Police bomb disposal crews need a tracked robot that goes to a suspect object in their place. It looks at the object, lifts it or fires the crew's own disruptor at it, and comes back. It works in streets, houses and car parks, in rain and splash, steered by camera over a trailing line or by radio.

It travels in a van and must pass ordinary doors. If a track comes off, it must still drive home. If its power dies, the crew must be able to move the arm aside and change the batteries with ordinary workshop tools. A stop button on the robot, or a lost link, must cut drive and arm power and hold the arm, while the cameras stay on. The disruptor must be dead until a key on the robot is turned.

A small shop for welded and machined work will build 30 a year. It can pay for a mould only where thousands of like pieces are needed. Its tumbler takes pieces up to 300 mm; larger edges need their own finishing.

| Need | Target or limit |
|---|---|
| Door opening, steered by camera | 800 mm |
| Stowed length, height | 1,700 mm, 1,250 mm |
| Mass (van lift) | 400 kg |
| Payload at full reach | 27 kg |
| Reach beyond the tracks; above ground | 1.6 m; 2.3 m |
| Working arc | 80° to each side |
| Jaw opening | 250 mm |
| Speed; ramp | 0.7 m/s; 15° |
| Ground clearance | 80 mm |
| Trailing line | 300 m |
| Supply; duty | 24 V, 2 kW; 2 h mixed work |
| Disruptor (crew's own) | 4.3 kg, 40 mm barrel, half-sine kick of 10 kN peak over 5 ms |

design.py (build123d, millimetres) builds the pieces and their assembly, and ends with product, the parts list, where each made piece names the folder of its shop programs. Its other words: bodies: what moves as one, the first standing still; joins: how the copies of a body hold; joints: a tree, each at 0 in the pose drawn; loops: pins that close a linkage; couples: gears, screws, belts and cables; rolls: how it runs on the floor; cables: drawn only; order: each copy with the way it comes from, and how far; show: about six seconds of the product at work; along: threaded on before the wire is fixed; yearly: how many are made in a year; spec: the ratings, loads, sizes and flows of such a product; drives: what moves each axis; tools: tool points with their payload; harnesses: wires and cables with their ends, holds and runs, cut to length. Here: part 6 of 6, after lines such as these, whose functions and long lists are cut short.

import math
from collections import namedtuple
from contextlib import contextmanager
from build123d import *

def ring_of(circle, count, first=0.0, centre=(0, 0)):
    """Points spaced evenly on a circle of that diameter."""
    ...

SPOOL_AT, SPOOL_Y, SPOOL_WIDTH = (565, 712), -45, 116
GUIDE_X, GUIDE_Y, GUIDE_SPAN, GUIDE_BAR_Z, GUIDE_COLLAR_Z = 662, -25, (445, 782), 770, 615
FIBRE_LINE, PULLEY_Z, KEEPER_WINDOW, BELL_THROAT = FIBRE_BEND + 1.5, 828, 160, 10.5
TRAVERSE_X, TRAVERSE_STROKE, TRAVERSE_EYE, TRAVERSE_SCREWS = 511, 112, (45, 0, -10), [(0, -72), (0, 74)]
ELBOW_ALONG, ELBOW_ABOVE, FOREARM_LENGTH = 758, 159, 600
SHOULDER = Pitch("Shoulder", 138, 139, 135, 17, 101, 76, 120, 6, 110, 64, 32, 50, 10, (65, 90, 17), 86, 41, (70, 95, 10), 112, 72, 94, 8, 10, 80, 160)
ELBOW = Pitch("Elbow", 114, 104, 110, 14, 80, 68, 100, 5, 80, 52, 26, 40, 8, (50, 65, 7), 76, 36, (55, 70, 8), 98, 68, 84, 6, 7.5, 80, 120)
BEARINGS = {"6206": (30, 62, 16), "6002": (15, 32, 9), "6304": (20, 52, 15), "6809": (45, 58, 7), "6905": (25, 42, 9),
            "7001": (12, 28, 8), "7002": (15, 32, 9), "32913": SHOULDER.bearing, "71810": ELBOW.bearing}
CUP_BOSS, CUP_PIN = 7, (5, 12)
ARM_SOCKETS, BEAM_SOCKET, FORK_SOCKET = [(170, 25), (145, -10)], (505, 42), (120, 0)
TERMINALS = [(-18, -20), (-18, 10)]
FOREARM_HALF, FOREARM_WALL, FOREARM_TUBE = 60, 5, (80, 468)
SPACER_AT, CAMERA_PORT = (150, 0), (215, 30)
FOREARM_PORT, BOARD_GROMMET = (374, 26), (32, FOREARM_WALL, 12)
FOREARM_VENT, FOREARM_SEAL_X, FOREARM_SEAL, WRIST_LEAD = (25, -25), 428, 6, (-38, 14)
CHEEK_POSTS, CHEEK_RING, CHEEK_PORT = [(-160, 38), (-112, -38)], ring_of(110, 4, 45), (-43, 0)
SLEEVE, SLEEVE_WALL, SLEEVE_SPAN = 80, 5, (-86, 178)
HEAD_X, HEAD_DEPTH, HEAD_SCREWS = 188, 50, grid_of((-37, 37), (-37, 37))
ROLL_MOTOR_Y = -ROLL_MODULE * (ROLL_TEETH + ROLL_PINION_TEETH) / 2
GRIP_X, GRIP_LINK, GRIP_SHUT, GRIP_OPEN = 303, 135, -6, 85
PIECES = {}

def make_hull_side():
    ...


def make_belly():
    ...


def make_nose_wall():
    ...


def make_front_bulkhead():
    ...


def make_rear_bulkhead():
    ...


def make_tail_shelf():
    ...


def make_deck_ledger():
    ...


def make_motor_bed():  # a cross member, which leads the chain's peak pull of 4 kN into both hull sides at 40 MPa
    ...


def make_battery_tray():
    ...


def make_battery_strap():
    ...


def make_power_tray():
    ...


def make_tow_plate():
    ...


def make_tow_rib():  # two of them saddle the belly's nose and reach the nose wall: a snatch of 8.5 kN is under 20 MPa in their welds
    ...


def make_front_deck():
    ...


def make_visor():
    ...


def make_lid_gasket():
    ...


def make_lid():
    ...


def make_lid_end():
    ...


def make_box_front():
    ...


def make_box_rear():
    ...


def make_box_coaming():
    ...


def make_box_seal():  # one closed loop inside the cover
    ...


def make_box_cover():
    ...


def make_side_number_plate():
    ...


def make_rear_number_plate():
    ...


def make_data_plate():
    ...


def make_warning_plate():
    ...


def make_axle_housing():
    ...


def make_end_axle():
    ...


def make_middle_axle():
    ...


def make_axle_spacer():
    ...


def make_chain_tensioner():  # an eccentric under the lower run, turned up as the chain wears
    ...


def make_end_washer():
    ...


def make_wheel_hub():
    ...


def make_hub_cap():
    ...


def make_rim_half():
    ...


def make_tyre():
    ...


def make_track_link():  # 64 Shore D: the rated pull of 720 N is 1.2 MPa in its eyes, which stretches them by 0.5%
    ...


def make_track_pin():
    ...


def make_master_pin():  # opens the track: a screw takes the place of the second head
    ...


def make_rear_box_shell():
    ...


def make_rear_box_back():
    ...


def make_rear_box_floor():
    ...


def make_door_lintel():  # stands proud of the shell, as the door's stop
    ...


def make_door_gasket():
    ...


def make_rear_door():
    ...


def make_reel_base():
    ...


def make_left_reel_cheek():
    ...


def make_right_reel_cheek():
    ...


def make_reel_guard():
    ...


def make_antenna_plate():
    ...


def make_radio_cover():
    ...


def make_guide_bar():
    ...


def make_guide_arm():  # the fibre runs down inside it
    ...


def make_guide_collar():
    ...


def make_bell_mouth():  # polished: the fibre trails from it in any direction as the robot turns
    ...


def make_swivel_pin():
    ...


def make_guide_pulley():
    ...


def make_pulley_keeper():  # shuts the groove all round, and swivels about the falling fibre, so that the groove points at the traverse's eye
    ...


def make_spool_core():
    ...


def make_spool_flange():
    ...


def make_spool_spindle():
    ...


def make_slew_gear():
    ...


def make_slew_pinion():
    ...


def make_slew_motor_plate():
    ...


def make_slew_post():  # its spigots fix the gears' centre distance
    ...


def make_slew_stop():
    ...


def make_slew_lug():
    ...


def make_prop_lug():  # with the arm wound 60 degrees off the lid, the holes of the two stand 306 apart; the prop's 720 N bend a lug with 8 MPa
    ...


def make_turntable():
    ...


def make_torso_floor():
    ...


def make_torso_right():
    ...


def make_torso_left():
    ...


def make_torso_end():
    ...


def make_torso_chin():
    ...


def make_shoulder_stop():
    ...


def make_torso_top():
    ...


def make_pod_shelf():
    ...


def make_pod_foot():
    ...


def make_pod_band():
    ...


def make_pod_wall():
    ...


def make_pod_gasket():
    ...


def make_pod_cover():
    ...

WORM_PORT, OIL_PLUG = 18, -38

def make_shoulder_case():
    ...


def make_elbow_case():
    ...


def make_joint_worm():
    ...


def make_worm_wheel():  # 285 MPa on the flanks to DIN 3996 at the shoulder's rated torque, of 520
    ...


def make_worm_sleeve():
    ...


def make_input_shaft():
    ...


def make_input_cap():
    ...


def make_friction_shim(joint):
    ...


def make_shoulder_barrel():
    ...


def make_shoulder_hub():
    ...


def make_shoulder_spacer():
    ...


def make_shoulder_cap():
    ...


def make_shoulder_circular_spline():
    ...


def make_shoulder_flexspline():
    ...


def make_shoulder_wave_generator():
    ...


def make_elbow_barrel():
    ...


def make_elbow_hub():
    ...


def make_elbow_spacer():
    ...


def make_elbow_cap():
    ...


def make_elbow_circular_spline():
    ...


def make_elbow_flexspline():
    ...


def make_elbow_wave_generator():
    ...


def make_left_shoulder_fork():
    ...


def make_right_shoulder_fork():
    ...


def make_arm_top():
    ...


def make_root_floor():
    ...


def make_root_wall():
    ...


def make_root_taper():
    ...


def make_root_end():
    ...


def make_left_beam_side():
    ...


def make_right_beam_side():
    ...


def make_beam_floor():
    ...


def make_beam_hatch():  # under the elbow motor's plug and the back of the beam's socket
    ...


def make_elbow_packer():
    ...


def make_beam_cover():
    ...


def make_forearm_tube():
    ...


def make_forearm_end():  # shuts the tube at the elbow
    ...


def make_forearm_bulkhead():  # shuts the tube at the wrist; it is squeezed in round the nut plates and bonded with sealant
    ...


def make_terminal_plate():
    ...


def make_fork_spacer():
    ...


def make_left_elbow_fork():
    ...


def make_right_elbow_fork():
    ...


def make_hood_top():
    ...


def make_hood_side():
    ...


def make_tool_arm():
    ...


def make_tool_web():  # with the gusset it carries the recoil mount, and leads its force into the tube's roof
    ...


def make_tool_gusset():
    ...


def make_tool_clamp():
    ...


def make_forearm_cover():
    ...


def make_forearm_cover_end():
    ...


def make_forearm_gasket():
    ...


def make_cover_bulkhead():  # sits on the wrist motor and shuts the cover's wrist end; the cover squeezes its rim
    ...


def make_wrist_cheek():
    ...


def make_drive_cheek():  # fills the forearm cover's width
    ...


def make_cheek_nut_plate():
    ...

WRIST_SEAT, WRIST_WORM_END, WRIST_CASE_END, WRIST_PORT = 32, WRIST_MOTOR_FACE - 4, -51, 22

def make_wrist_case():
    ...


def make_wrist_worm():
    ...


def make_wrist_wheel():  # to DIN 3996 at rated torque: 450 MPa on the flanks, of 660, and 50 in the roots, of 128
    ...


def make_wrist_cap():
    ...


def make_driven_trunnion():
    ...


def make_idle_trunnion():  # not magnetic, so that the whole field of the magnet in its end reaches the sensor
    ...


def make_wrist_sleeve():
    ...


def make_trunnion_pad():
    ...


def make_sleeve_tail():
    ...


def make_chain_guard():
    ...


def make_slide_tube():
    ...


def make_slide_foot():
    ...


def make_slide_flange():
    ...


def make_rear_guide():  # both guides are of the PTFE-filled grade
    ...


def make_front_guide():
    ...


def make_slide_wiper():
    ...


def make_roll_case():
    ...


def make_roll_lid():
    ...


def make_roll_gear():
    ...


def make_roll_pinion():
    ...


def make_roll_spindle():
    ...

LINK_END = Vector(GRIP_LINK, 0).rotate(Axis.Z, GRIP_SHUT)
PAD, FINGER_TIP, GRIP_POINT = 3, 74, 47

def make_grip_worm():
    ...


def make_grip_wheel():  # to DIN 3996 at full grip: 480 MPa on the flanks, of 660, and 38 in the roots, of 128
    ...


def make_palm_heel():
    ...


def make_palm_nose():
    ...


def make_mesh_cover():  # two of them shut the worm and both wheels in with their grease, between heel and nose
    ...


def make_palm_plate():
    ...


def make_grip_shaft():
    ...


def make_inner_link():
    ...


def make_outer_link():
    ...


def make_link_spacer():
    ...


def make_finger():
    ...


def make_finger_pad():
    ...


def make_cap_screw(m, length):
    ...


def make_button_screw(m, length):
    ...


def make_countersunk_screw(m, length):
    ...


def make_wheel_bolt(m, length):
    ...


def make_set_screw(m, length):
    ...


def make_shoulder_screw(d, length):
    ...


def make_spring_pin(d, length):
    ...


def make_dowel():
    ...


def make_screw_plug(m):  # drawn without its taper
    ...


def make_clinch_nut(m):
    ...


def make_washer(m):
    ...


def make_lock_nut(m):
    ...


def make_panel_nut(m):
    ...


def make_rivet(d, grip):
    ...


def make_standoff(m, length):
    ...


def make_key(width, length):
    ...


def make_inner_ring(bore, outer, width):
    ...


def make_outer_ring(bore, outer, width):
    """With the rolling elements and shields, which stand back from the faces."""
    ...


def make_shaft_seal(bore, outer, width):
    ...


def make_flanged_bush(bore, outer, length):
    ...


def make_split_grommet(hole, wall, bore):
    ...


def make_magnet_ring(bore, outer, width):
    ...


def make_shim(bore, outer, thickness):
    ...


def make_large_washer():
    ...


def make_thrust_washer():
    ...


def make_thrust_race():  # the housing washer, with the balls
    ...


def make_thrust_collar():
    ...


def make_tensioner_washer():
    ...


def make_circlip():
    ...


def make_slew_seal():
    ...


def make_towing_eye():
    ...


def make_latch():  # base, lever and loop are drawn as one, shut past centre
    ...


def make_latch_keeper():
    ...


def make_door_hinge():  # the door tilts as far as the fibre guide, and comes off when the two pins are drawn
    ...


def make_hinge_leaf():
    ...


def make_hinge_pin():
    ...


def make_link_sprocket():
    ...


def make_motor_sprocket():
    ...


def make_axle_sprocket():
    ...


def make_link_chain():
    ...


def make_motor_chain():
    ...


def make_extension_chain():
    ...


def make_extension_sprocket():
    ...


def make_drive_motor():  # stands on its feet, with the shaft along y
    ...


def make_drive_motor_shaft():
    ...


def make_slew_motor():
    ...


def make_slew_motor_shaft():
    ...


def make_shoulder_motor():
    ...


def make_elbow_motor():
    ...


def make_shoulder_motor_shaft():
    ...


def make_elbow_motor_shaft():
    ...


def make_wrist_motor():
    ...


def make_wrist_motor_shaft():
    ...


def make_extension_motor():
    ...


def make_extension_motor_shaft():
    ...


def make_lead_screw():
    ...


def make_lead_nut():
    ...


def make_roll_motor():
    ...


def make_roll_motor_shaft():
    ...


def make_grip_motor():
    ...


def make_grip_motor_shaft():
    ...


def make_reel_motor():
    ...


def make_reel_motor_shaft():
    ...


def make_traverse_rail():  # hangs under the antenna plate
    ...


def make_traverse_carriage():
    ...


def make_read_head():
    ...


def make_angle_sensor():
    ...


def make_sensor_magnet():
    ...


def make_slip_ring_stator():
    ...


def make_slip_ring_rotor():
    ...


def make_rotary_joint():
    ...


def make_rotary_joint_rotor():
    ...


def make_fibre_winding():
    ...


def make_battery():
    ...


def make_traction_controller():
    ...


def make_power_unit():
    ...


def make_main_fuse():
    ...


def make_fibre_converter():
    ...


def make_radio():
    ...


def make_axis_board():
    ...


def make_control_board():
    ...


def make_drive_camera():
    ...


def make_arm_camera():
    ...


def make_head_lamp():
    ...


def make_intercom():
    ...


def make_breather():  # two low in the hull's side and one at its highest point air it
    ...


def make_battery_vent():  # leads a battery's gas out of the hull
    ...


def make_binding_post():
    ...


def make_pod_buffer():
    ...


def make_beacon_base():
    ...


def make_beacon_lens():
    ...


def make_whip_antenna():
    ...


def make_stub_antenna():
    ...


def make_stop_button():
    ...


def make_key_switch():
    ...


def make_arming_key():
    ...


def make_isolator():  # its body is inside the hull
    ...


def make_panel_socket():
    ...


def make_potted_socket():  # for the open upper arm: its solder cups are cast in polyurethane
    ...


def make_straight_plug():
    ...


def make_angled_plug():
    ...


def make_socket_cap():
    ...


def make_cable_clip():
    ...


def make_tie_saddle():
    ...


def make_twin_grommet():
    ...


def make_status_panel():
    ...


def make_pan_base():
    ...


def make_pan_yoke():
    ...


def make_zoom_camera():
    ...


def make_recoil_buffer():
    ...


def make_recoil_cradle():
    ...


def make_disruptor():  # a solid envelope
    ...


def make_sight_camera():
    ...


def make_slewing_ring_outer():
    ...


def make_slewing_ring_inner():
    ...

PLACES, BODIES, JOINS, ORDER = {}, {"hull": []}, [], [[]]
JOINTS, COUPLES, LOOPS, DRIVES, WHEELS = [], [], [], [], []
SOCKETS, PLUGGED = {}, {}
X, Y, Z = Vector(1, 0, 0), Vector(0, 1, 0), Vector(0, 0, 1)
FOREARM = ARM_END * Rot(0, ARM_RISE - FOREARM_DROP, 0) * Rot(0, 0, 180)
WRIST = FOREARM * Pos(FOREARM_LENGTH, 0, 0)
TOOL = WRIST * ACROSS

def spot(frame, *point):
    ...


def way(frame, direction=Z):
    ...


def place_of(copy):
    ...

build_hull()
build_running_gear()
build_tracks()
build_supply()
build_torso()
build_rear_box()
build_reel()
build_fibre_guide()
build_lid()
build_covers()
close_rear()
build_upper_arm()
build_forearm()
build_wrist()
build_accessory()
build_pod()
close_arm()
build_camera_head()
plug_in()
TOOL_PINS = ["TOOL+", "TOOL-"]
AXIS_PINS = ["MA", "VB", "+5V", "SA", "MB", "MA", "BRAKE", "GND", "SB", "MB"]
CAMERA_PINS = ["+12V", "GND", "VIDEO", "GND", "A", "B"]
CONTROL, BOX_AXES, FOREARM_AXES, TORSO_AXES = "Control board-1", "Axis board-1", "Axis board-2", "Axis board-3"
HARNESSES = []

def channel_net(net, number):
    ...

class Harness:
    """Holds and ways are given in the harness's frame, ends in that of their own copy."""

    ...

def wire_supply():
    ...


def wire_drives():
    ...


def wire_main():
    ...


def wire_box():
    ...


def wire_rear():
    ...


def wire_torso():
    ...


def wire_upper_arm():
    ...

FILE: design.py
def wire_forearm():
    h = Harness("Fork pigtail", SOCKETS["fork"], FOREARM)  # soldered to its socket on the bench, and drawn in with it
    h.socket("socket", SOCKETS["fork"])
    h.inline("coupling", -X, "Forearm.socket")
    h.run("socket", 120, (FORK_SOCKET[0], -FOREARM_HALF, 0), "coupling")
    h.feed("socket", "coupling")
    h, wrist = Harness("Forearm", "Sight camera-1", FOREARM), FOREARM_LENGTH
    for number, name in enumerate(("feed", "wrist", "extend", "roll", "grip", "video 1", "video 2", "tool"), 1):
        h.plug(name, FOREARM_AXES, number, fitted_in_place=True)
    h.inline("socket", X, "Fork pigtail.coupling")
    for k in (1, 2):
        h.neck(f"post {k}", f"Binding post-{k}", by="solder")
    h.end("wrist motor", "Wrist motor-1", (12, 0, 155), (1, 0, 1), "solder", Y, pitch=3)
    h.end("angle", "Angle sensor-1", (-20, 0, 9), -X, "solder")
    h.end("extension motor", "Extension motor-1", (0, 0, 92), Z)
    h.end("roll motor", "Roll motor-1", (0, 19, 138), (0, 1, -1))
    h.end("slip ring", "Slip ring stator-1", (-35, 0, 8), -X)
    h.neck("arm camera", "Arm camera-1", by="M8 6", keyed="label, arm", fitted_in_place=True)
    h.end("sight camera", "Sight camera-1", (60, 48, 34), Y, "M8 6", keyed="label, sight")
    h.hold("board", (345, 100, 12), X)
    h.saddle("roof", "Forearm tube-1", (FOREARM_PORT[0], 0, FOREARM_HALF - FOREARM_WALL), -Z, Y, 12, X * 150)
    h.saddle("cheek", "Wrist cheek-1", (480, -FOREARM_HALF, -5), Y, X, 7, Z * -70)
    h.saddle("sleeve", "Wrist sleeve-1", (wrist + 62, -SLEEVE / 2, 10), -Y, Z, 6)
    h.saddle("keel", "Wrist sleeve-1", (wrist + 105, 15, -SLEEVE / 2), -Z, X, 5)
    h.hold("slide", (wrist + 105, ROLL_MOTOR_Y, -21.5), X, tie="Roll motor-1")
    h.run("feed", 110, (285, 110, -25), "board")
    h.run("wrist", 55, (322, 108, 26), "board")
    h.run("extend", 70, (310, 108, 24), "board")
    h.run("roll", 90, (295, 108, 22), "board")
    h.run("grip", 115, (280, 108, 20), "board")
    h.run("video 1", 75, (322, 95, -15), "board")
    h.run("video 2", 85, (312, 95, -15), "board")
    h.run("tool", 95, (300, 97, -15), "board")
    h.run("wrist motor", 80, (340, 88, -8), (328, 90, 4), "board")
    h.grommet("wall", BOARD_GROMMET, -Y)
    h.run("board", 58, "wall")
    h.run("wall", 65, "roof")
    h.run("roof", 210, (340, -35, 20), "socket")
    h.hold("posts", (200, 5, 25), -X)
    h.run("roof", 205, (340, -28, 36), (260, 0, 25), "posts")
    for k in (1, 2):
        h.run("posts", 125, (145, TERMINALS[k - 1][1], 8), f"post {k}", cover=None)
    h.grommet("port", (18, FOREARM_WALL, 4), Z)
    h.run("roof", 205, (340, -22, 44), (240, 25, 30), "port", cover="grey sleeve")
    h.run("port", 213, (CAMERA_PORT[0] + 3, 20, 96), (232, -15, 110), (258, -88, 128), "arm camera", cover="grey sleeve")
    h.run("port", 285, (CAMERA_PORT[0] - 3, 22, 102), (215, -20, 140), (225, -70, 162), "sight camera", cover="grey sleeve")  # with slack for the recoil
    h.hold("bulkhead", (FOREARM_SEAL_X + FOREARM_SEAL / 2, *WRIST_LEAD), X, by="Forearm bulkhead-1")
    h.run("roof", 90, (392, -32, 28), "bulkhead")
    h.run("bulkhead", 60, "cheek")
    h.saddle("sensor tie", "Wrist cheek-1", (528, -FOREARM_HALF, 0), Y, X, 3, Z * -75)
    h.run("cheek", 50, "sensor tie")
    h.run("sensor tie", 63, (wrist + CHEEK_PORT[0], -65, 0), "angle")
    h.run("cheek", 268, (540, -50, 45), (605, -50, 80), (655, -49, 55), "sleeve")
    h.run("sleeve", 145, (660, -44, -45), (645, -12, -60), "extension motor")
    h.run("sleeve", 145, (662, -44, -42), (672, -5, -52), "keel")
    h.run("keel", 275, (775, 10, -55), (815, -30, -58), (775, -66, -45), "slide")
    h.run("slide", 30, "roll motor")
    h.saddle("head", "Roll case-1", (wrist + HEAD_X + 25, -97, 0), -Y, X, 2.9)
    h.run("slide", 165, (690, -80, -24), (720, -95, -12), "head")
    h.run("head", 100, (848, -90, 0), "slip ring")
    h.feed("socket", "feed")
    h.axis("wrist", 1, "wrist motor", 18, 4.5, True, "angle", twin=True)
    h.axis("extend", 2, "extension motor", 20, 5, sensor="extension motor")
    h.axis("roll", 3, "roll motor", 20, 2, True, "roll motor")
    h.axis("grip", 4, "slip ring", 24, 2.6, True, "slip ring")
    for k in (1, 2):
        h.connect("tool", f"post {k}", TOOL_PINS, (k,), 22, 1)
    for number, camera in enumerate(("arm camera", "sight camera"), 1):
        h.video_unit(f"video {number}", camera, CAMERA_PINS, number, 24, 0.3)
    nets = [channel_net(net, 4) for net in AXIS_PINS]
    for name, side, plug, wires in (("Gripper leads", 1, "JST XH 4", (((1, 5), 24, 2.6, (1, 2)), ((2, 7), 28, 0.2, (3, 4)))), ("Gripper encoder", -1, "JST GH 4", (((3, 8, 4, 9), 28, 0.05, None),))):
        h = Harness(name, "Slip ring rotor-1", TOOL, None)  # the rotor's own leads, which plug into the motor behind the spindle
        h.end("ring", "Slip ring rotor-1", (-24, 2.5 * side, 8), (1, 0, -1.5), row=Y)
        h.end("motor", "Grip motor-1", (0, -13 * side, 128), (0, -0.4 * side, -1), plug, X, fitted_in_place=True, after="Circlip-1")
        h.run("ring", 125, (-17.1, 2.5 * side, 232), (-17.1, 2.5 * side, 210), (-8, 14 * side, 180), "motor")
        for pins, gauge, amps, far in wires:
            h.connect("ring", "motor", nets, pins, gauge, amps, far)
    h = Harness("Accessory lead", frame=FOREARM, cover=None)
    h.end("tool", "Disruptor-1", (150, 23, -10), Y)
    h.saddle("fork", "Fork spacer-2", (165, -88, 50), Z, Y, 4)
    h.run("tool", 195, (130, -150, 115), "fork", cover="grey sleeve")
    for k in (1, 2):
        h.end(f"post {k}", f"Binding post-{k}", (3, 0, 8), X, "screw")
        h.run("fork", 95 + 30 * k, (165, TERMINALS[k - 1][1] - 15, 80), f"post {k}")
        h.connect("tool", f"post {k}", TOOL_PINS, (k,), 22, 1)


wire_supply()
wire_drives()
wire_main()
wire_box()
wire_rear()
wire_torso()
wire_upper_arm()
wire_forearm()
# The tether: from the spool through the traverse, over the swivelling pulley, down the guide arm and out of the bell mouth, from which it trails aft
TETHER = [["hull", [SPOOL_AT[0] - 56, SPOOL_Y, SPOOL_AT[1] + 46], [1, 0, 1.2]],
          ["traverse", spot(place_of("Traverse carriage-1"), *TRAVERSE_EYE), [1, 0, 1]],
          *[["fibre swivel", spot(place_of("Pulley keeper-1"), x, y, 10), list(way(place_of("Pulley keeper-1"), Vector(y, -x, 0)))]
            for angle in range(120, -1, -30) for x, y in ring_of(2 * FIBRE_LINE, 1, angle)],
          *[["hull", [GUIDE_X + FIBRE_LINE + 3 + x, GUIDE_Y, GUIDE_SPAN[0] - 8 + z], [-z, 0, x]] for angle in range(180, 271, 30) for x, z in ring_of(2 * FIBRE_LINE, 1, angle)]]


def copies(name, piece):
    return [place * piece for place in PLACES[name]]


if __name__ == "__main__":
    assembly = Compound(children=[
        *copies("Belly", make_belly()),  # Belly
        *copies("Motor bed", make_motor_bed()),  # Motor bed
        *copies("Tow plate", make_tow_plate()),  # Tow plate
        *copies("Tow rib", make_tow_rib()),  # Tow rib
        *copies("Hull side", make_hull_side()),  # Hull side
        *copies("Deck ledger", make_deck_ledger()),  # Deck ledger
        *copies("Nose wall", make_nose_wall()),  # Nose wall
        *copies("Front bulkhead", make_front_bulkhead()),  # Front bulkhead
        *copies("Rear bulkhead", make_rear_bulkhead()),  # Rear bulkhead
        *copies("Tail shelf", make_tail_shelf()),  # Tail shelf
        *copies("Towing eye", make_towing_eye()),  # Towing eye
        *copies("Chain tensioner", make_chain_tensioner()),  # Chain tensioner
        *copies("Tensioner washer", make_tensioner_washer()),  # Tensioner washer
        *copies("Cap screw M8x65", make_cap_screw(8, 65)),  # Cap screw M8x65
        *copies("Axle housing", make_axle_housing()),  # Axle housing
        *copies("Bearing 6206 outer ring", make_outer_ring(*BEARINGS["6206"])),  # Bearing 6206 outer ring
        *copies("Bearing 6206 inner ring", make_inner_ring(*BEARINGS["6206"])),  # Bearing 6206 inner ring
        *copies("End axle", make_end_axle()),  # End axle
        *copies("Shaft seal 40x62x7", make_shaft_seal(40, 62, 7)),  # Shaft seal 40x62x7
        *copies("Key 8x32", make_key(8, 32)),  # Key 8x32
        *copies("Key 8x50", make_key(8, 50)),  # Key 8x50
        *copies("Cap screw M8x20", make_cap_screw(8, 20)),  # Cap screw M8x20
        *copies("Axle spacer", make_axle_spacer()),  # Axle spacer
        *copies("Link sprocket", make_link_sprocket()),  # Link sprocket
        *copies("End washer", make_end_washer()),  # End washer
        *copies("Countersunk screw M10x25", make_countersunk_screw(10, 25)),  # Countersunk screw M10x25
        *copies("Wheel hub", make_wheel_hub()),  # Wheel hub
        *copies("Hub cap", make_hub_cap()),  # Hub cap
        *copies("Cap screw M10x25", make_cap_screw(10, 25)),  # Cap screw M10x25
        *copies("Tyre", make_tyre()),  # Tyre
        *copies("Rim half", make_rim_half()),  # Rim half
        *copies("Button screw M8x16", make_button_screw(8, 16)),  # Button screw M8x16
        *copies("Lock nut M8", make_lock_nut(8)),  # Lock nut M8
        *copies("Wheel bolt M12x20", make_wheel_bolt(12, 20)),  # Wheel bolt M12x20
        *copies("Drive motor", make_drive_motor()),  # Drive motor
        *copies("Drive motor shaft", make_drive_motor_shaft()),  # Drive motor shaft
        *copies("Key 8x25", make_key(8, 25)),  # Key 8x25
        *copies("Motor sprocket", make_motor_sprocket()),  # Motor sprocket
        *copies("Middle axle", make_middle_axle()),  # Middle axle
        *copies("Key 8x80", make_key(8, 80)),  # Key 8x80
        *copies("Axle sprocket", make_axle_sprocket()),  # Axle sprocket
        *copies("Link chain", make_link_chain()),  # Link chain
        *copies("Motor chain", make_motor_chain()),  # Motor chain
        *copies("Track link", make_track_link()),  # Track link
        *copies("Track pin", make_track_pin()),  # Track pin
        *copies("Master pin", make_master_pin()),  # Master pin
        *copies("Button screw M4x8", make_button_screw(4, 8)),  # Button screw M4x8
        *copies("Battery tray", make_battery_tray()),  # Battery tray
        *copies("Power tray", make_power_tray()),  # Power tray
        *copies("Traction controller", make_traction_controller()),  # Traction controller
        *copies("Cap screw M5x10", make_cap_screw(5, 10)),  # Cap screw M5x10
        *copies("Power unit", make_power_unit()),  # Power unit
        *copies("Main fuse", make_main_fuse()),  # Main fuse
        *copies("Drive camera", make_drive_camera()),  # Drive camera
        *copies("Panel nut M12", make_panel_nut(12)),  # Panel nut M12

        *copies("Head lamp", make_head_lamp()),  # Head lamp
        *copies("Intercom", make_intercom()),  # Intercom
        *copies("Battery vent", make_battery_vent()),  # Battery vent
        *copies("Breather", make_breather()),  # Breather
        *copies("Battery", make_battery()),  # Battery
        *copies("Battery strap", make_battery_strap()),  # Battery strap
        *copies("Front deck", make_front_deck()),  # Front deck
        *copies("Slewing ring outer", make_slewing_ring_outer()),  # Slewing ring outer
        *copies("Slewing ring inner", make_slewing_ring_inner()),  # Slewing ring inner
        *copies("Cap screw M5x25", make_cap_screw(5, 25)),  # Cap screw M5x25
        *copies("Slew gear", make_slew_gear()),  # Slew gear
        *copies("Cap screw M5x50", make_cap_screw(5, 50)),  # Cap screw M5x50
        *copies("Slew stop", make_slew_stop()),  # Slew stop
        *copies("Cap screw M12x35", make_cap_screw(12, 35)),  # Cap screw M12x35
        *copies("Slew motor plate", make_slew_motor_plate()),  # Slew motor plate
        *copies("Slew motor", make_slew_motor()),  # Slew motor
        *copies("Slew motor shaft", make_slew_motor_shaft()),  # Slew motor shaft
        *copies("Button screw M6x16", make_button_screw(6, 16)),  # Button screw M6x16
        *copies("Slew pinion", make_slew_pinion()),  # Slew pinion
        *copies("Large washer", make_large_washer()),  # Large washer
        *copies("Slew post", make_slew_post()),  # Slew post
        *copies("Cap screw M8x55", make_cap_screw(8, 55)),  # Cap screw M8x55
        *copies("Cap screw M8x30", make_cap_screw(8, 30)),  # Cap screw M8x30
        *copies("Isolator", make_isolator()),  # Isolator
        *copies("Panel nut M22", make_panel_nut(22)),  # Panel nut M22
        *copies("Panel socket", make_panel_socket()),  # Panel socket
        *copies("Potted socket", make_potted_socket()),  # Potted socket
        *copies("Socket cap", make_socket_cap()),  # Socket cap
        *copies("Visor", make_visor()),  # Visor
        *copies("Turntable", make_turntable()),  # Turntable
        *copies("Slew seal", make_slew_seal()),  # Slew seal
        *copies("Torso floor", make_torso_floor()),  # Torso floor
        *copies("Torso right", make_torso_right()),  # Torso right
        *copies("Torso left", make_torso_left()),  # Torso left
        *copies("Torso end", make_torso_end()),  # Torso end
        *copies("Torso chin", make_torso_chin()),  # Torso chin
        *copies("Slew lug", make_slew_lug()),  # Slew lug
        *copies("Prop lug", make_prop_lug()),  # Prop lug
        *copies("Split grommet 36x20x7", make_split_grommet(36, 20, 7)),  # Split grommet 36x20x7
        *copies("Cap screw M5x45", make_cap_screw(5, 45)),  # Cap screw M5x45
        *copies("Rear box shell", make_rear_box_shell()),  # Rear box shell
        *copies("Rear box back", make_rear_box_back()),  # Rear box back
        *copies("Door lintel", make_door_lintel()),  # Door lintel
        *copies("Rear box floor", make_rear_box_floor()),  # Rear box floor
        *copies("Cap screw M8x16", make_cap_screw(8, 16)),  # Cap screw M8x16
        *copies("Stop button", make_stop_button()),  # Stop button
        *copies("Fibre converter", make_fibre_converter()),  # Fibre converter
        *copies("Washer M5", make_washer(5)),  # Washer M5
        *copies("Reel base", make_reel_base()),  # Reel base
        *copies("Left reel cheek", make_left_reel_cheek()),  # Left reel cheek
        *copies("Right reel cheek", make_right_reel_cheek()),  # Right reel cheek
        *copies("Reel guard", make_reel_guard()),  # Reel guard
        *copies("Guide bar", make_guide_bar()),  # Guide bar
        *copies("Guide arm", make_guide_arm()),  # Guide arm
        *copies("Guide collar", make_guide_collar()),  # Guide collar
        *copies("Bell mouth", make_bell_mouth()),  # Bell mouth
        *copies("Swivel pin", make_swivel_pin()),  # Swivel pin
        *copies("Set screw M4x6", make_set_screw(4, 6)),  # Set screw M4x6
        *copies("Antenna plate", make_antenna_plate()),  # Antenna plate
        *copies("Button screw M8x20", make_button_screw(8, 20)),  # Button screw M8x20
        *copies("Twin grommet", make_twin_grommet()),  # Twin grommet
        *copies("Flanged bush 20x23x7", make_flanged_bush(20, 23, 7)),  # Flanged bush 20x23x7
        *copies("Spool core", make_spool_core()),  # Spool core
        *copies("Spool flange", make_spool_flange()),  # Spool flange
        *copies("Button screw M5x16", make_button_screw(5, 16)),  # Button screw M5x16
        *copies("Spool spindle", make_spool_spindle()),  # Spool spindle
        *copies("Set screw M4x10", make_set_screw(4, 10)),  # Set screw M4x10
        *copies("Rotary joint", make_rotary_joint()),  # Rotary joint
        *copies("Rotary joint rotor", make_rotary_joint_rotor()),  # Rotary joint rotor
        *copies("Cap screw M4x8", make_cap_screw(4, 8)),  # Cap screw M4x8
        *copies("Reel motor", make_reel_motor()),  # Reel motor
        *copies("Reel motor shaft", make_reel_motor_shaft()),  # Reel motor shaft
        *copies("Fibre winding", make_fibre_winding()),  # Fibre winding
        *copies("Traverse rail", make_traverse_rail()),  # Traverse rail
        *copies("Traverse carriage", make_traverse_carriage()),  # Traverse carriage
        *copies("Button screw M4x12", make_button_screw(4, 12)),  # Button screw M4x12
        *copies("Split grommet 16x6x10", make_split_grommet(16, 6, 10)),  # Split grommet 16x6x10
        *copies("Radio", make_radio()),  # Radio
        *copies("Standoff M5x60", make_standoff(5, 60)),  # Standoff M5x60
        *copies("Whip antenna", make_whip_antenna()),  # Whip antenna
        *copies("Stub antenna", make_stub_antenna()),  # Stub antenna
        *copies("Guide pulley", make_guide_pulley()),  # Guide pulley
        *copies("Pulley keeper", make_pulley_keeper()),  # Pulley keeper
        *copies("Shoulder screw 8x20", make_shoulder_screw(8, 20)),  # Shoulder screw 8x20
        *copies("Lock nut M6", make_lock_nut(6)),  # Lock nut M6
        *copies("Lid gasket", make_lid_gasket()),  # Lid gasket
        *copies("Lid", make_lid()),  # Lid
        *copies("Lid end", make_lid_end()),  # Lid end
        *copies("Box front", make_box_front()),  # Box front
        *copies("Box rear", make_box_rear()),  # Box rear
        *copies("Box coaming", make_box_coaming()),  # Box coaming
        *copies("Clinch nut M6", make_clinch_nut(6)),  # Clinch nut M6
        *copies("Latch keeper", make_latch_keeper()),  # Latch keeper
        *copies("Rivet 3x4", make_rivet(3, 4)),  # Rivet 3x4
        *copies("Standoff M3x8", make_standoff(3, 8)),  # Standoff M3x8
        *copies("Control board", make_control_board()),  # Control board
        *copies("Cap screw M3x6", make_cap_screw(3, 6)),  # Cap screw M3x6
        *copies("Axis board", make_axis_board()),  # Axis board
        *copies("Key switch", make_key_switch()),  # Key switch
        *copies("Arming key", make_arming_key()),  # Arming key
        *copies("Beacon base", make_beacon_base()),  # Beacon base
        *copies("Beacon lens", make_beacon_lens()),  # Beacon lens
        *copies("Latch", make_latch()),  # Latch
        *copies("Box cover", make_box_cover()),  # Box cover
        *copies("Box seal", make_box_seal()),  # Box seal
        *copies("Clinch nut M4", make_clinch_nut(4)),  # Clinch nut M4
        *copies("Side number plate", make_side_number_plate()),  # Side number plate
        *copies("Data plate", make_data_plate()),  # Data plate
        *copies("Status panel", make_status_panel()),  # Status panel
        *copies("Cap screw M4x10", make_cap_screw(4, 10)),  # Cap screw M4x10
        *copies("Hinge leaf", make_hinge_leaf()),  # Hinge leaf
        *copies("Rear door", make_rear_door()),  # Rear door
        *copies("Door gasket", make_door_gasket()),  # Door gasket
        *copies("Rear number plate", make_rear_number_plate()),  # Rear number plate
        *copies("Door hinge", make_door_hinge()),  # Door hinge
        *copies("Hinge pin", make_hinge_pin()),  # Hinge pin
        *copies("Radio cover", make_radio_cover()),  # Radio cover
        *copies("Warning plate", make_warning_plate()),  # Warning plate
        *copies("Button screw M5x10", make_button_screw(5, 10)),  # Button screw M5x10
        *copies("Shoulder case", make_shoulder_case()),  # Shoulder case
        *copies("Bearing 7001 outer ring", make_outer_ring(*BEARINGS["7001"])),  # Bearing 7001 outer ring
        *copies("Bearing 7001 inner ring", make_inner_ring(*BEARINGS["7001"])),  # Bearing 7001 inner ring
        *copies("Bearing 6002 outer ring", make_outer_ring(*BEARINGS["6002"])),  # Bearing 6002 outer ring
        *copies("Bearing 6002 inner ring", make_inner_ring(*BEARINGS["6002"])),  # Bearing 6002 inner ring
        *copies("Input shaft", make_input_shaft()),  # Input shaft
        *copies("Key 5x16", make_key(5, 16)),  # Key 5x16
        *copies("Worm wheel", make_worm_wheel()),  # Worm wheel
        *copies("Joint worm", make_joint_worm()),  # Joint worm
        *copies("Shim 20x28x0.5", make_shim(20, 28, 0.5)),  # Shim 20x28x0.5
        *copies("Worm sleeve", make_worm_sleeve()),  # Worm sleeve
        *copies("Input cap", make_input_cap()),  # Input cap
        *copies("Countersunk screw M4x12", make_countersunk_screw(4, 12)),  # Countersunk screw M4x12
        *copies("Shoulder motor", make_shoulder_motor()),  # Shoulder motor
        *copies("Shoulder motor shaft", make_shoulder_motor_shaft()),  # Shoulder motor shaft
        *copies("Cap screw M5x12", make_cap_screw(5, 12)),  # Cap screw M5x12
        *copies("Set screw M8x10", make_set_screw(8, 10)),  # Set screw M8x10
        *copies("Screw plug M18", make_screw_plug(WORM_PORT)),  # Screw plug M18
        *copies("Spring pin 5x12", make_spring_pin(*CUP_PIN)),  # Spring pin 5x12
        *copies("Torso top", make_torso_top()),  # Torso top
        *copies("Cap screw M10x20", make_cap_screw(10, 20)),  # Cap screw M10x20
        *copies("Countersunk screw M8x30", make_countersunk_screw(8, 30)),  # Countersunk screw M8x30
        *copies("Shoulder stop", make_shoulder_stop()),  # Shoulder stop
        *copies("Button screw M8x25", make_button_screw(8, 25)),  # Button screw M8x25
        *copies("Shoulder wave generator", make_shoulder_wave_generator()),  # Shoulder wave generator
        *copies("Shoulder circular spline", make_shoulder_circular_spline()),  # Shoulder circular spline
        *copies("Shoulder barrel", make_shoulder_barrel()),  # Shoulder barrel
        *copies("Bearing 32913 outer ring", make_outer_ring(*BEARINGS["32913"])),  # Bearing 32913 outer ring
        *copies("Bearing 32913 inner ring", make_inner_ring(*BEARINGS["32913"])),  # Bearing 32913 inner ring
        *copies("Shoulder hub", make_shoulder_hub()),  # Shoulder hub
        *copies("Shoulder spacer", make_shoulder_spacer()),  # Shoulder spacer
        *copies("Magnet ring 73x99x5", make_magnet_ring(73, 99, 5)),  # Magnet ring 73x99x5
        *copies("Shoulder flexspline", make_shoulder_flexspline()),  # Shoulder flexspline
        *copies("Shaft seal 70x95x10", make_shaft_seal(*SHOULDER.seal)),  # Shaft seal 70x95x10
        *copies("Read head", make_read_head()),  # Read head
        *copies("Cap screw M6x90", make_cap_screw(6, 90)),  # Cap screw M6x90
        *copies("Beam floor", make_beam_floor()),  # Beam floor
        *copies("Right beam side", make_right_beam_side()),  # Right beam side
        *copies("Elbow packer", make_elbow_packer()),  # Elbow packer
        *copies("Left beam side", make_left_beam_side()),  # Left beam side
        *copies("Root wall", make_root_wall()),  # Root wall
        *copies("Root end", make_root_end()),  # Root end
        *copies("Arm top", make_arm_top()),  # Arm top
        *copies("Root floor", make_root_floor()),  # Root floor
        *copies("Right shoulder fork", make_right_shoulder_fork()),  # Right shoulder fork
        *copies("Root taper", make_root_taper()),  # Root taper
        *copies("Left shoulder fork", make_left_shoulder_fork()),  # Left shoulder fork
        *copies("Elbow case", make_elbow_case()),  # Elbow case
        *copies("Elbow motor", make_elbow_motor()),  # Elbow motor
        *copies("Elbow motor shaft", make_elbow_motor_shaft()),  # Elbow motor shaft
        *copies("Elbow wave generator", make_elbow_wave_generator()),  # Elbow wave generator
        *copies("Elbow circular spline", make_elbow_circular_spline()),  # Elbow circular spline
        *copies("Elbow barrel", make_elbow_barrel()),  # Elbow barrel
        *copies("Bearing 71810 outer ring", make_outer_ring(*BEARINGS["71810"])),  # Bearing 71810 outer ring
        *copies("Bearing 71810 inner ring", make_inner_ring(*BEARINGS["71810"])),  # Bearing 71810 inner ring
        *copies("Elbow hub", make_elbow_hub()),  # Elbow hub
        *copies("Elbow spacer", make_elbow_spacer()),  # Elbow spacer
        *copies("Magnet ring 58x78x5", make_magnet_ring(58, 78, 5)),  # Magnet ring 58x78x5
        *copies("Elbow flexspline", make_elbow_flexspline()),  # Elbow flexspline
        *copies("Shaft seal 55x70x8", make_shaft_seal(*ELBOW.seal)),  # Shaft seal 55x70x8
        *copies("Cap screw M5x60", make_cap_screw(5, 60)),  # Cap screw M5x60
        *copies("Shoulder screw 12x40", make_shoulder_screw(12, 40)),  # Shoulder screw 12x40
        *copies("Beam cover", make_beam_cover()),  # Beam cover
        *copies("Beam hatch", make_beam_hatch()),  # Beam hatch
        *copies("Shim 48x70x1", make_shim(48, 70, 1)),  # Shim 48x70x1
        *copies("Shoulder friction shim", make_friction_shim(SHOULDER)),  # Shoulder friction shim
        *copies("Shoulder cap", make_shoulder_cap()),  # Shoulder cap
        *copies("Countersunk screw M10x35", make_countersunk_screw(10, 35)),  # Countersunk screw M10x35
        *copies("Forearm tube", make_forearm_tube()),  # Forearm tube
        *copies("Forearm end", make_forearm_end()),  # Forearm end
        *copies("Forearm bulkhead", make_forearm_bulkhead()),  # Forearm bulkhead
        *copies("Fork spacer", make_fork_spacer()),  # Fork spacer
        *copies("Left elbow fork", make_left_elbow_fork()),  # Left elbow fork
        *copies("Right elbow fork", make_right_elbow_fork()),  # Right elbow fork
        *copies("Hood side", make_hood_side()),  # Hood side
        *copies("Hood top", make_hood_top()),  # Hood top
        *copies("Tool arm", make_tool_arm()),  # Tool arm
        *copies("Tool web", make_tool_web()),  # Tool web
        *copies("Tool gusset", make_tool_gusset()),  # Tool gusset
        *copies("Shim 43x55x1", make_shim(43, 55, 1)),  # Shim 43x55x1
        *copies("Elbow friction shim", make_friction_shim(ELBOW)),  # Elbow friction shim
        *copies("Elbow cap", make_elbow_cap()),  # Elbow cap
        *copies("Cheek nut plate", make_cheek_nut_plate()),  # Cheek nut plate
        *copies("Wrist sleeve", make_wrist_sleeve()),  # Wrist sleeve
        *copies("Sleeve tail", make_sleeve_tail()),  # Sleeve tail
        *copies("Trunnion pad", make_trunnion_pad()),  # Trunnion pad
        *copies("Flanged bush 10x12x7", make_flanged_bush(10, 12, 7)),  # Flanged bush 10x12x7
        *copies("Thrust race", make_thrust_race()),  # Thrust race
        *copies("Thrust collar", make_thrust_collar()),  # Thrust collar
        *copies("Lead screw", make_lead_screw()),  # Lead screw
        *copies("Extension motor", make_extension_motor()),  # Extension motor
        *copies("Extension motor shaft", make_extension_motor_shaft()),  # Extension motor shaft
        *copies("Countersunk screw M4x14", make_countersunk_screw(4, 14)),  # Countersunk screw M4x14
        *copies("Thrust washer", make_thrust_washer()),  # Thrust washer
        *copies("Extension sprocket", make_extension_sprocket()),  # Extension sprocket
        *copies("Spring pin 3x20", make_spring_pin(3, 20)),  # Spring pin 3x20
        *copies("Extension chain", make_extension_chain()),  # Extension chain
        *copies("Chain guard", make_chain_guard()),  # Chain guard
        *copies("Cap screw M4x25", make_cap_screw(4, 25)),  # Cap screw M4x25
        *copies("Slide tube", make_slide_tube()),  # Slide tube
        *copies("Slide foot", make_slide_foot()),  # Slide foot
        *copies("Slide flange", make_slide_flange()),  # Slide flange
        *copies("Slide wiper", make_slide_wiper()),  # Slide wiper
        *copies("Front guide", make_front_guide()),  # Front guide
        *copies("Rear guide", make_rear_guide()),  # Rear guide
        *copies("Lead nut", make_lead_nut()),  # Lead nut
        *copies("Washer M4", make_washer(4)),  # Washer M4
        *copies("Button screw M4x10", make_button_screw(4, 10)),  # Button screw M4x10
        *copies("Roll case", make_roll_case()),  # Roll case
        *copies("Bearing 6809 outer ring", make_outer_ring(*BEARINGS["6809"])),  # Bearing 6809 outer ring
        *copies("Bearing 6809 inner ring", make_inner_ring(*BEARINGS["6809"])),  # Bearing 6809 inner ring
        *copies("Roll motor", make_roll_motor()),  # Roll motor
        *copies("Roll motor shaft", make_roll_motor_shaft()),  # Roll motor shaft
        *copies("Roll pinion", make_roll_pinion()),  # Roll pinion
        *copies("Roll spindle", make_roll_spindle()),  # Roll spindle
        *copies("Slip ring stator", make_slip_ring_stator()),  # Slip ring stator
        *copies("Slip ring rotor", make_slip_ring_rotor()),  # Slip ring rotor
        *copies("Grip motor", make_grip_motor()),  # Grip motor
        *copies("Grip motor shaft", make_grip_motor_shaft()),  # Grip motor shaft
        *copies("Countersunk screw M3x10", make_countersunk_screw(3, 10)),  # Countersunk screw M3x10
        *copies("Roll lid", make_roll_lid()),  # Roll lid
        *copies("Cap screw M3x5", make_cap_screw(3, 5)),  # Cap screw M3x5
        *copies("Key 5x12", make_key(5, 12)),  # Key 5x12
        *copies("Roll gear", make_roll_gear()),  # Roll gear
        *copies("Circlip", make_circlip()),  # Circlip
        *copies("Cap screw M6x60", make_cap_screw(6, 60)),  # Cap screw M6x60
        *copies("Palm heel", make_palm_heel()),  # Palm heel
        *copies("Cap screw M6x12", make_cap_screw(6, 12)),  # Cap screw M6x12
        *copies("Grip worm", make_grip_worm()),  # Grip worm
        *copies("Palm nose", make_palm_nose()),  # Palm nose
        *copies("Grip shaft", make_grip_shaft()),  # Grip shaft
        *copies("Grip wheel", make_grip_wheel()),  # Grip wheel
        *copies("Mesh cover", make_mesh_cover()),  # Mesh cover
        *copies("Inner link", make_inner_link()),  # Inner link
        *copies("Palm plate", make_palm_plate()),  # Palm plate
        *copies("Flanged bush 10x12x6", make_flanged_bush(10, 12, 6)),  # Flanged bush 10x12x6
        *copies("Link spacer", make_link_spacer()),  # Link spacer
        *copies("Outer link", make_outer_link()),  # Outer link
        *copies("Shoulder screw 8x50", make_shoulder_screw(8, 50)),  # Shoulder screw 8x50
        *copies("Finger", make_finger()),  # Finger
        *copies("Finger pad", make_finger_pad()),  # Finger pad
        *copies("Shoulder screw 8x40", make_shoulder_screw(8, 40)),  # Shoulder screw 8x40
        *copies("Driven trunnion", make_driven_trunnion()),  # Driven trunnion
        *copies("Dowel", make_dowel()),  # Dowel
        *copies("Countersunk screw M6x14", make_countersunk_screw(6, 14)),  # Countersunk screw M6x14
        *copies("Bearing 6905 outer ring", make_outer_ring(*BEARINGS["6905"])),  # Bearing 6905 outer ring
        *copies("Bearing 6905 inner ring", make_inner_ring(*BEARINGS["6905"])),  # Bearing 6905 inner ring
        *copies("Drive cheek", make_drive_cheek()),  # Drive cheek
        *copies("Idle trunnion", make_idle_trunnion()),  # Idle trunnion
        *copies("Shim 25x35x1", make_shim(25, 35, 1)),  # Shim 25x35x1
        *copies("Wrist cheek", make_wrist_cheek()),  # Wrist cheek
        *copies("Countersunk screw M8x25", make_countersunk_screw(8, 25)),  # Countersunk screw M8x25
        *copies("Sensor magnet", make_sensor_magnet()),  # Sensor magnet
        *copies("Angle sensor", make_angle_sensor()),  # Angle sensor
        *copies("Wrist wheel", make_wrist_wheel()),  # Wrist wheel
        *copies("Wrist case", make_wrist_case()),  # Wrist case
        *copies("Bearing 6304 outer ring", make_outer_ring(*BEARINGS["6304"])),  # Bearing 6304 outer ring
        *copies("Bearing 6304 inner ring", make_inner_ring(*BEARINGS["6304"])),  # Bearing 6304 inner ring
        *copies("Bearing 7002 outer ring", make_outer_ring(*BEARINGS["7002"])),  # Bearing 7002 outer ring
        *copies("Bearing 7002 inner ring", make_inner_ring(*BEARINGS["7002"])),  # Bearing 7002 inner ring
        *copies("Wrist worm", make_wrist_worm()),  # Wrist worm
        *copies("Shim 22x32x0.5", make_shim(22, 32, 0.5)),  # Shim 22x32x0.5
        *copies("Screw plug M22", make_screw_plug(WRIST_PORT)),  # Screw plug M22
        *copies("Wrist motor", make_wrist_motor()),  # Wrist motor
        *copies("Wrist motor shaft", make_wrist_motor_shaft()),  # Wrist motor shaft
        *copies("Cap screw M4x12", make_cap_screw(4, 12)),  # Cap screw M4x12
        *copies("Cover bulkhead", make_cover_bulkhead()),  # Cover bulkhead
        *copies("Forearm gasket", make_forearm_gasket()),  # Forearm gasket
        *copies("Split grommet 32x5x12", make_split_grommet(32, 5, 12)),  # Split grommet 32x5x12
        *copies("Split grommet 18x5x4", make_split_grommet(18, 5, 4)),  # Split grommet 18x5x4
        *copies("Arm camera", make_arm_camera()),  # Arm camera
        *copies("Disruptor", make_disruptor()),  # Disruptor
        *copies("Recoil buffer", make_recoil_buffer()),  # Recoil buffer
        *copies("Recoil cradle", make_recoil_cradle()),  # Recoil cradle
        *copies("Tool clamp", make_tool_clamp()),  # Tool clamp
        *copies("Cap screw M6x30", make_cap_screw(6, 30)),  # Cap screw M6x30
        *copies("Sight camera", make_sight_camera()),  # Sight camera
        *copies("Pod shelf", make_pod_shelf()),  # Pod shelf
        *copies("Pod wall", make_pod_wall()),  # Pod wall
        *copies("Pod band", make_pod_band()),  # Pod band
        *copies("Pod foot", make_pod_foot()),  # Pod foot
        *copies("Split grommet 36x10x7", make_split_grommet(36, 10, 7)),  # Split grommet 36x10x7
        *copies("Split grommet 26x6x6", make_split_grommet(26, 6, 6)),  # Split grommet 26x6x6
        *copies("Pod buffer", make_pod_buffer()),  # Pod buffer
        *copies("Standoff M5x120", make_standoff(5, 120)),  # Standoff M5x120
        *copies("Terminal plate", make_terminal_plate()),  # Terminal plate
        *copies("Binding post", make_binding_post()),  # Binding post
        *copies("Wrist cap", make_wrist_cap()),  # Wrist cap
        *copies("Cap screw M5x40", make_cap_screw(5, 40)),  # Cap screw M5x40
        *copies("Standoff M5x50", make_standoff(5, 50)),  # Standoff M5x50
        *copies("Forearm cover", make_forearm_cover()),  # Forearm cover
        *copies("Forearm cover end", make_forearm_cover_end()),  # Forearm cover end
        *copies("Pan base", make_pan_base()),  # Pan base
        *copies("Pan yoke", make_pan_yoke()),  # Pan yoke
        *copies("Zoom camera", make_zoom_camera()),  # Zoom camera
        *copies("Lock nut M5", make_lock_nut(5)),  # Lock nut M5
        *copies("Pod cover", make_pod_cover()),  # Pod cover
        *copies("Pod gasket", make_pod_gasket()),  # Pod gasket
        *copies("Straight plug", make_straight_plug()),  # Straight plug
        *copies("Angled plug", make_angled_plug()),  # Angled plug
        *copies("Cable clip", make_cable_clip()),  # Cable clip
        *copies("Button screw M6x10", make_button_screw(6, 10)),  # Button screw M6x10
        *copies("Tie saddle", make_tie_saddle()),  # Tie saddle
    ])

product = {
    "name": "Tracked bomb disposal robot",
    "yearly": 30,
    "pieces": PIECES,
    "bodies": BODIES,
    "joins": JOINS,
    "joints": JOINTS,
    "loops": LOOPS,
    "couples": COUPLES,
    "drives": DRIVES,
    # Load-moment limit: from the joints' encoders, the shoulder's current and the tilt sensor on the control board, the controller stops a move that takes the
    # centre of mass more than 230 from the middle plane, 7 degrees short of tipping. On level ground that allows 27 kg at full reach up to 50 degrees of slew,
    # and at 90 degrees 27 kg at 1.5 m or 13 kg at full reach.
    # While the arm is out, the tracks run at 0.1 m/s at most; at 5 degrees of tilt they stop, and the arm can only draw in.
    "tools": [{"on": "Palm nose-1", "at": spot(WRIST, GRIP_X + LINK_END.X + GRIP_POINT, 0, 0), "payload_kg": 27}],  # at full reach
    "rolls": {"along": [-1, 0, 0], "wheels": WHEELS},
    "harnesses": HARNESSES,
    "cables": [{"d": 1.6, "finish": "#e2582a plastic", "through": TETHER}],
    "order": ORDER[0],
    "show": [{"move": {"roll": 400, "reel": -320, "traverse": 1.5, "tilt": 45}, "seconds": 1},
             {"move": {"shoulder": 100, "elbow": 75}, "seconds": 1.5},
             {"move": {"shoulder": 125, "elbow": 85, "wrist": -20, "grip": 60}, "seconds": 1},
             {"move": {"extend": 120}, "seconds": 0.6},
             {"move": {"grip": 15}, "seconds": 0.5},
             {"move": {"shoulder": 90, "elbow": 100, "wrist": -6, "torso": 50, "wrist roll": 90, "pan": -25}, "seconds": 1.6}],
    "spec": {"grams": 363000, "size": [None, 711, None], "volts": 24, "watts": 2000, "run_hours": 2},
}
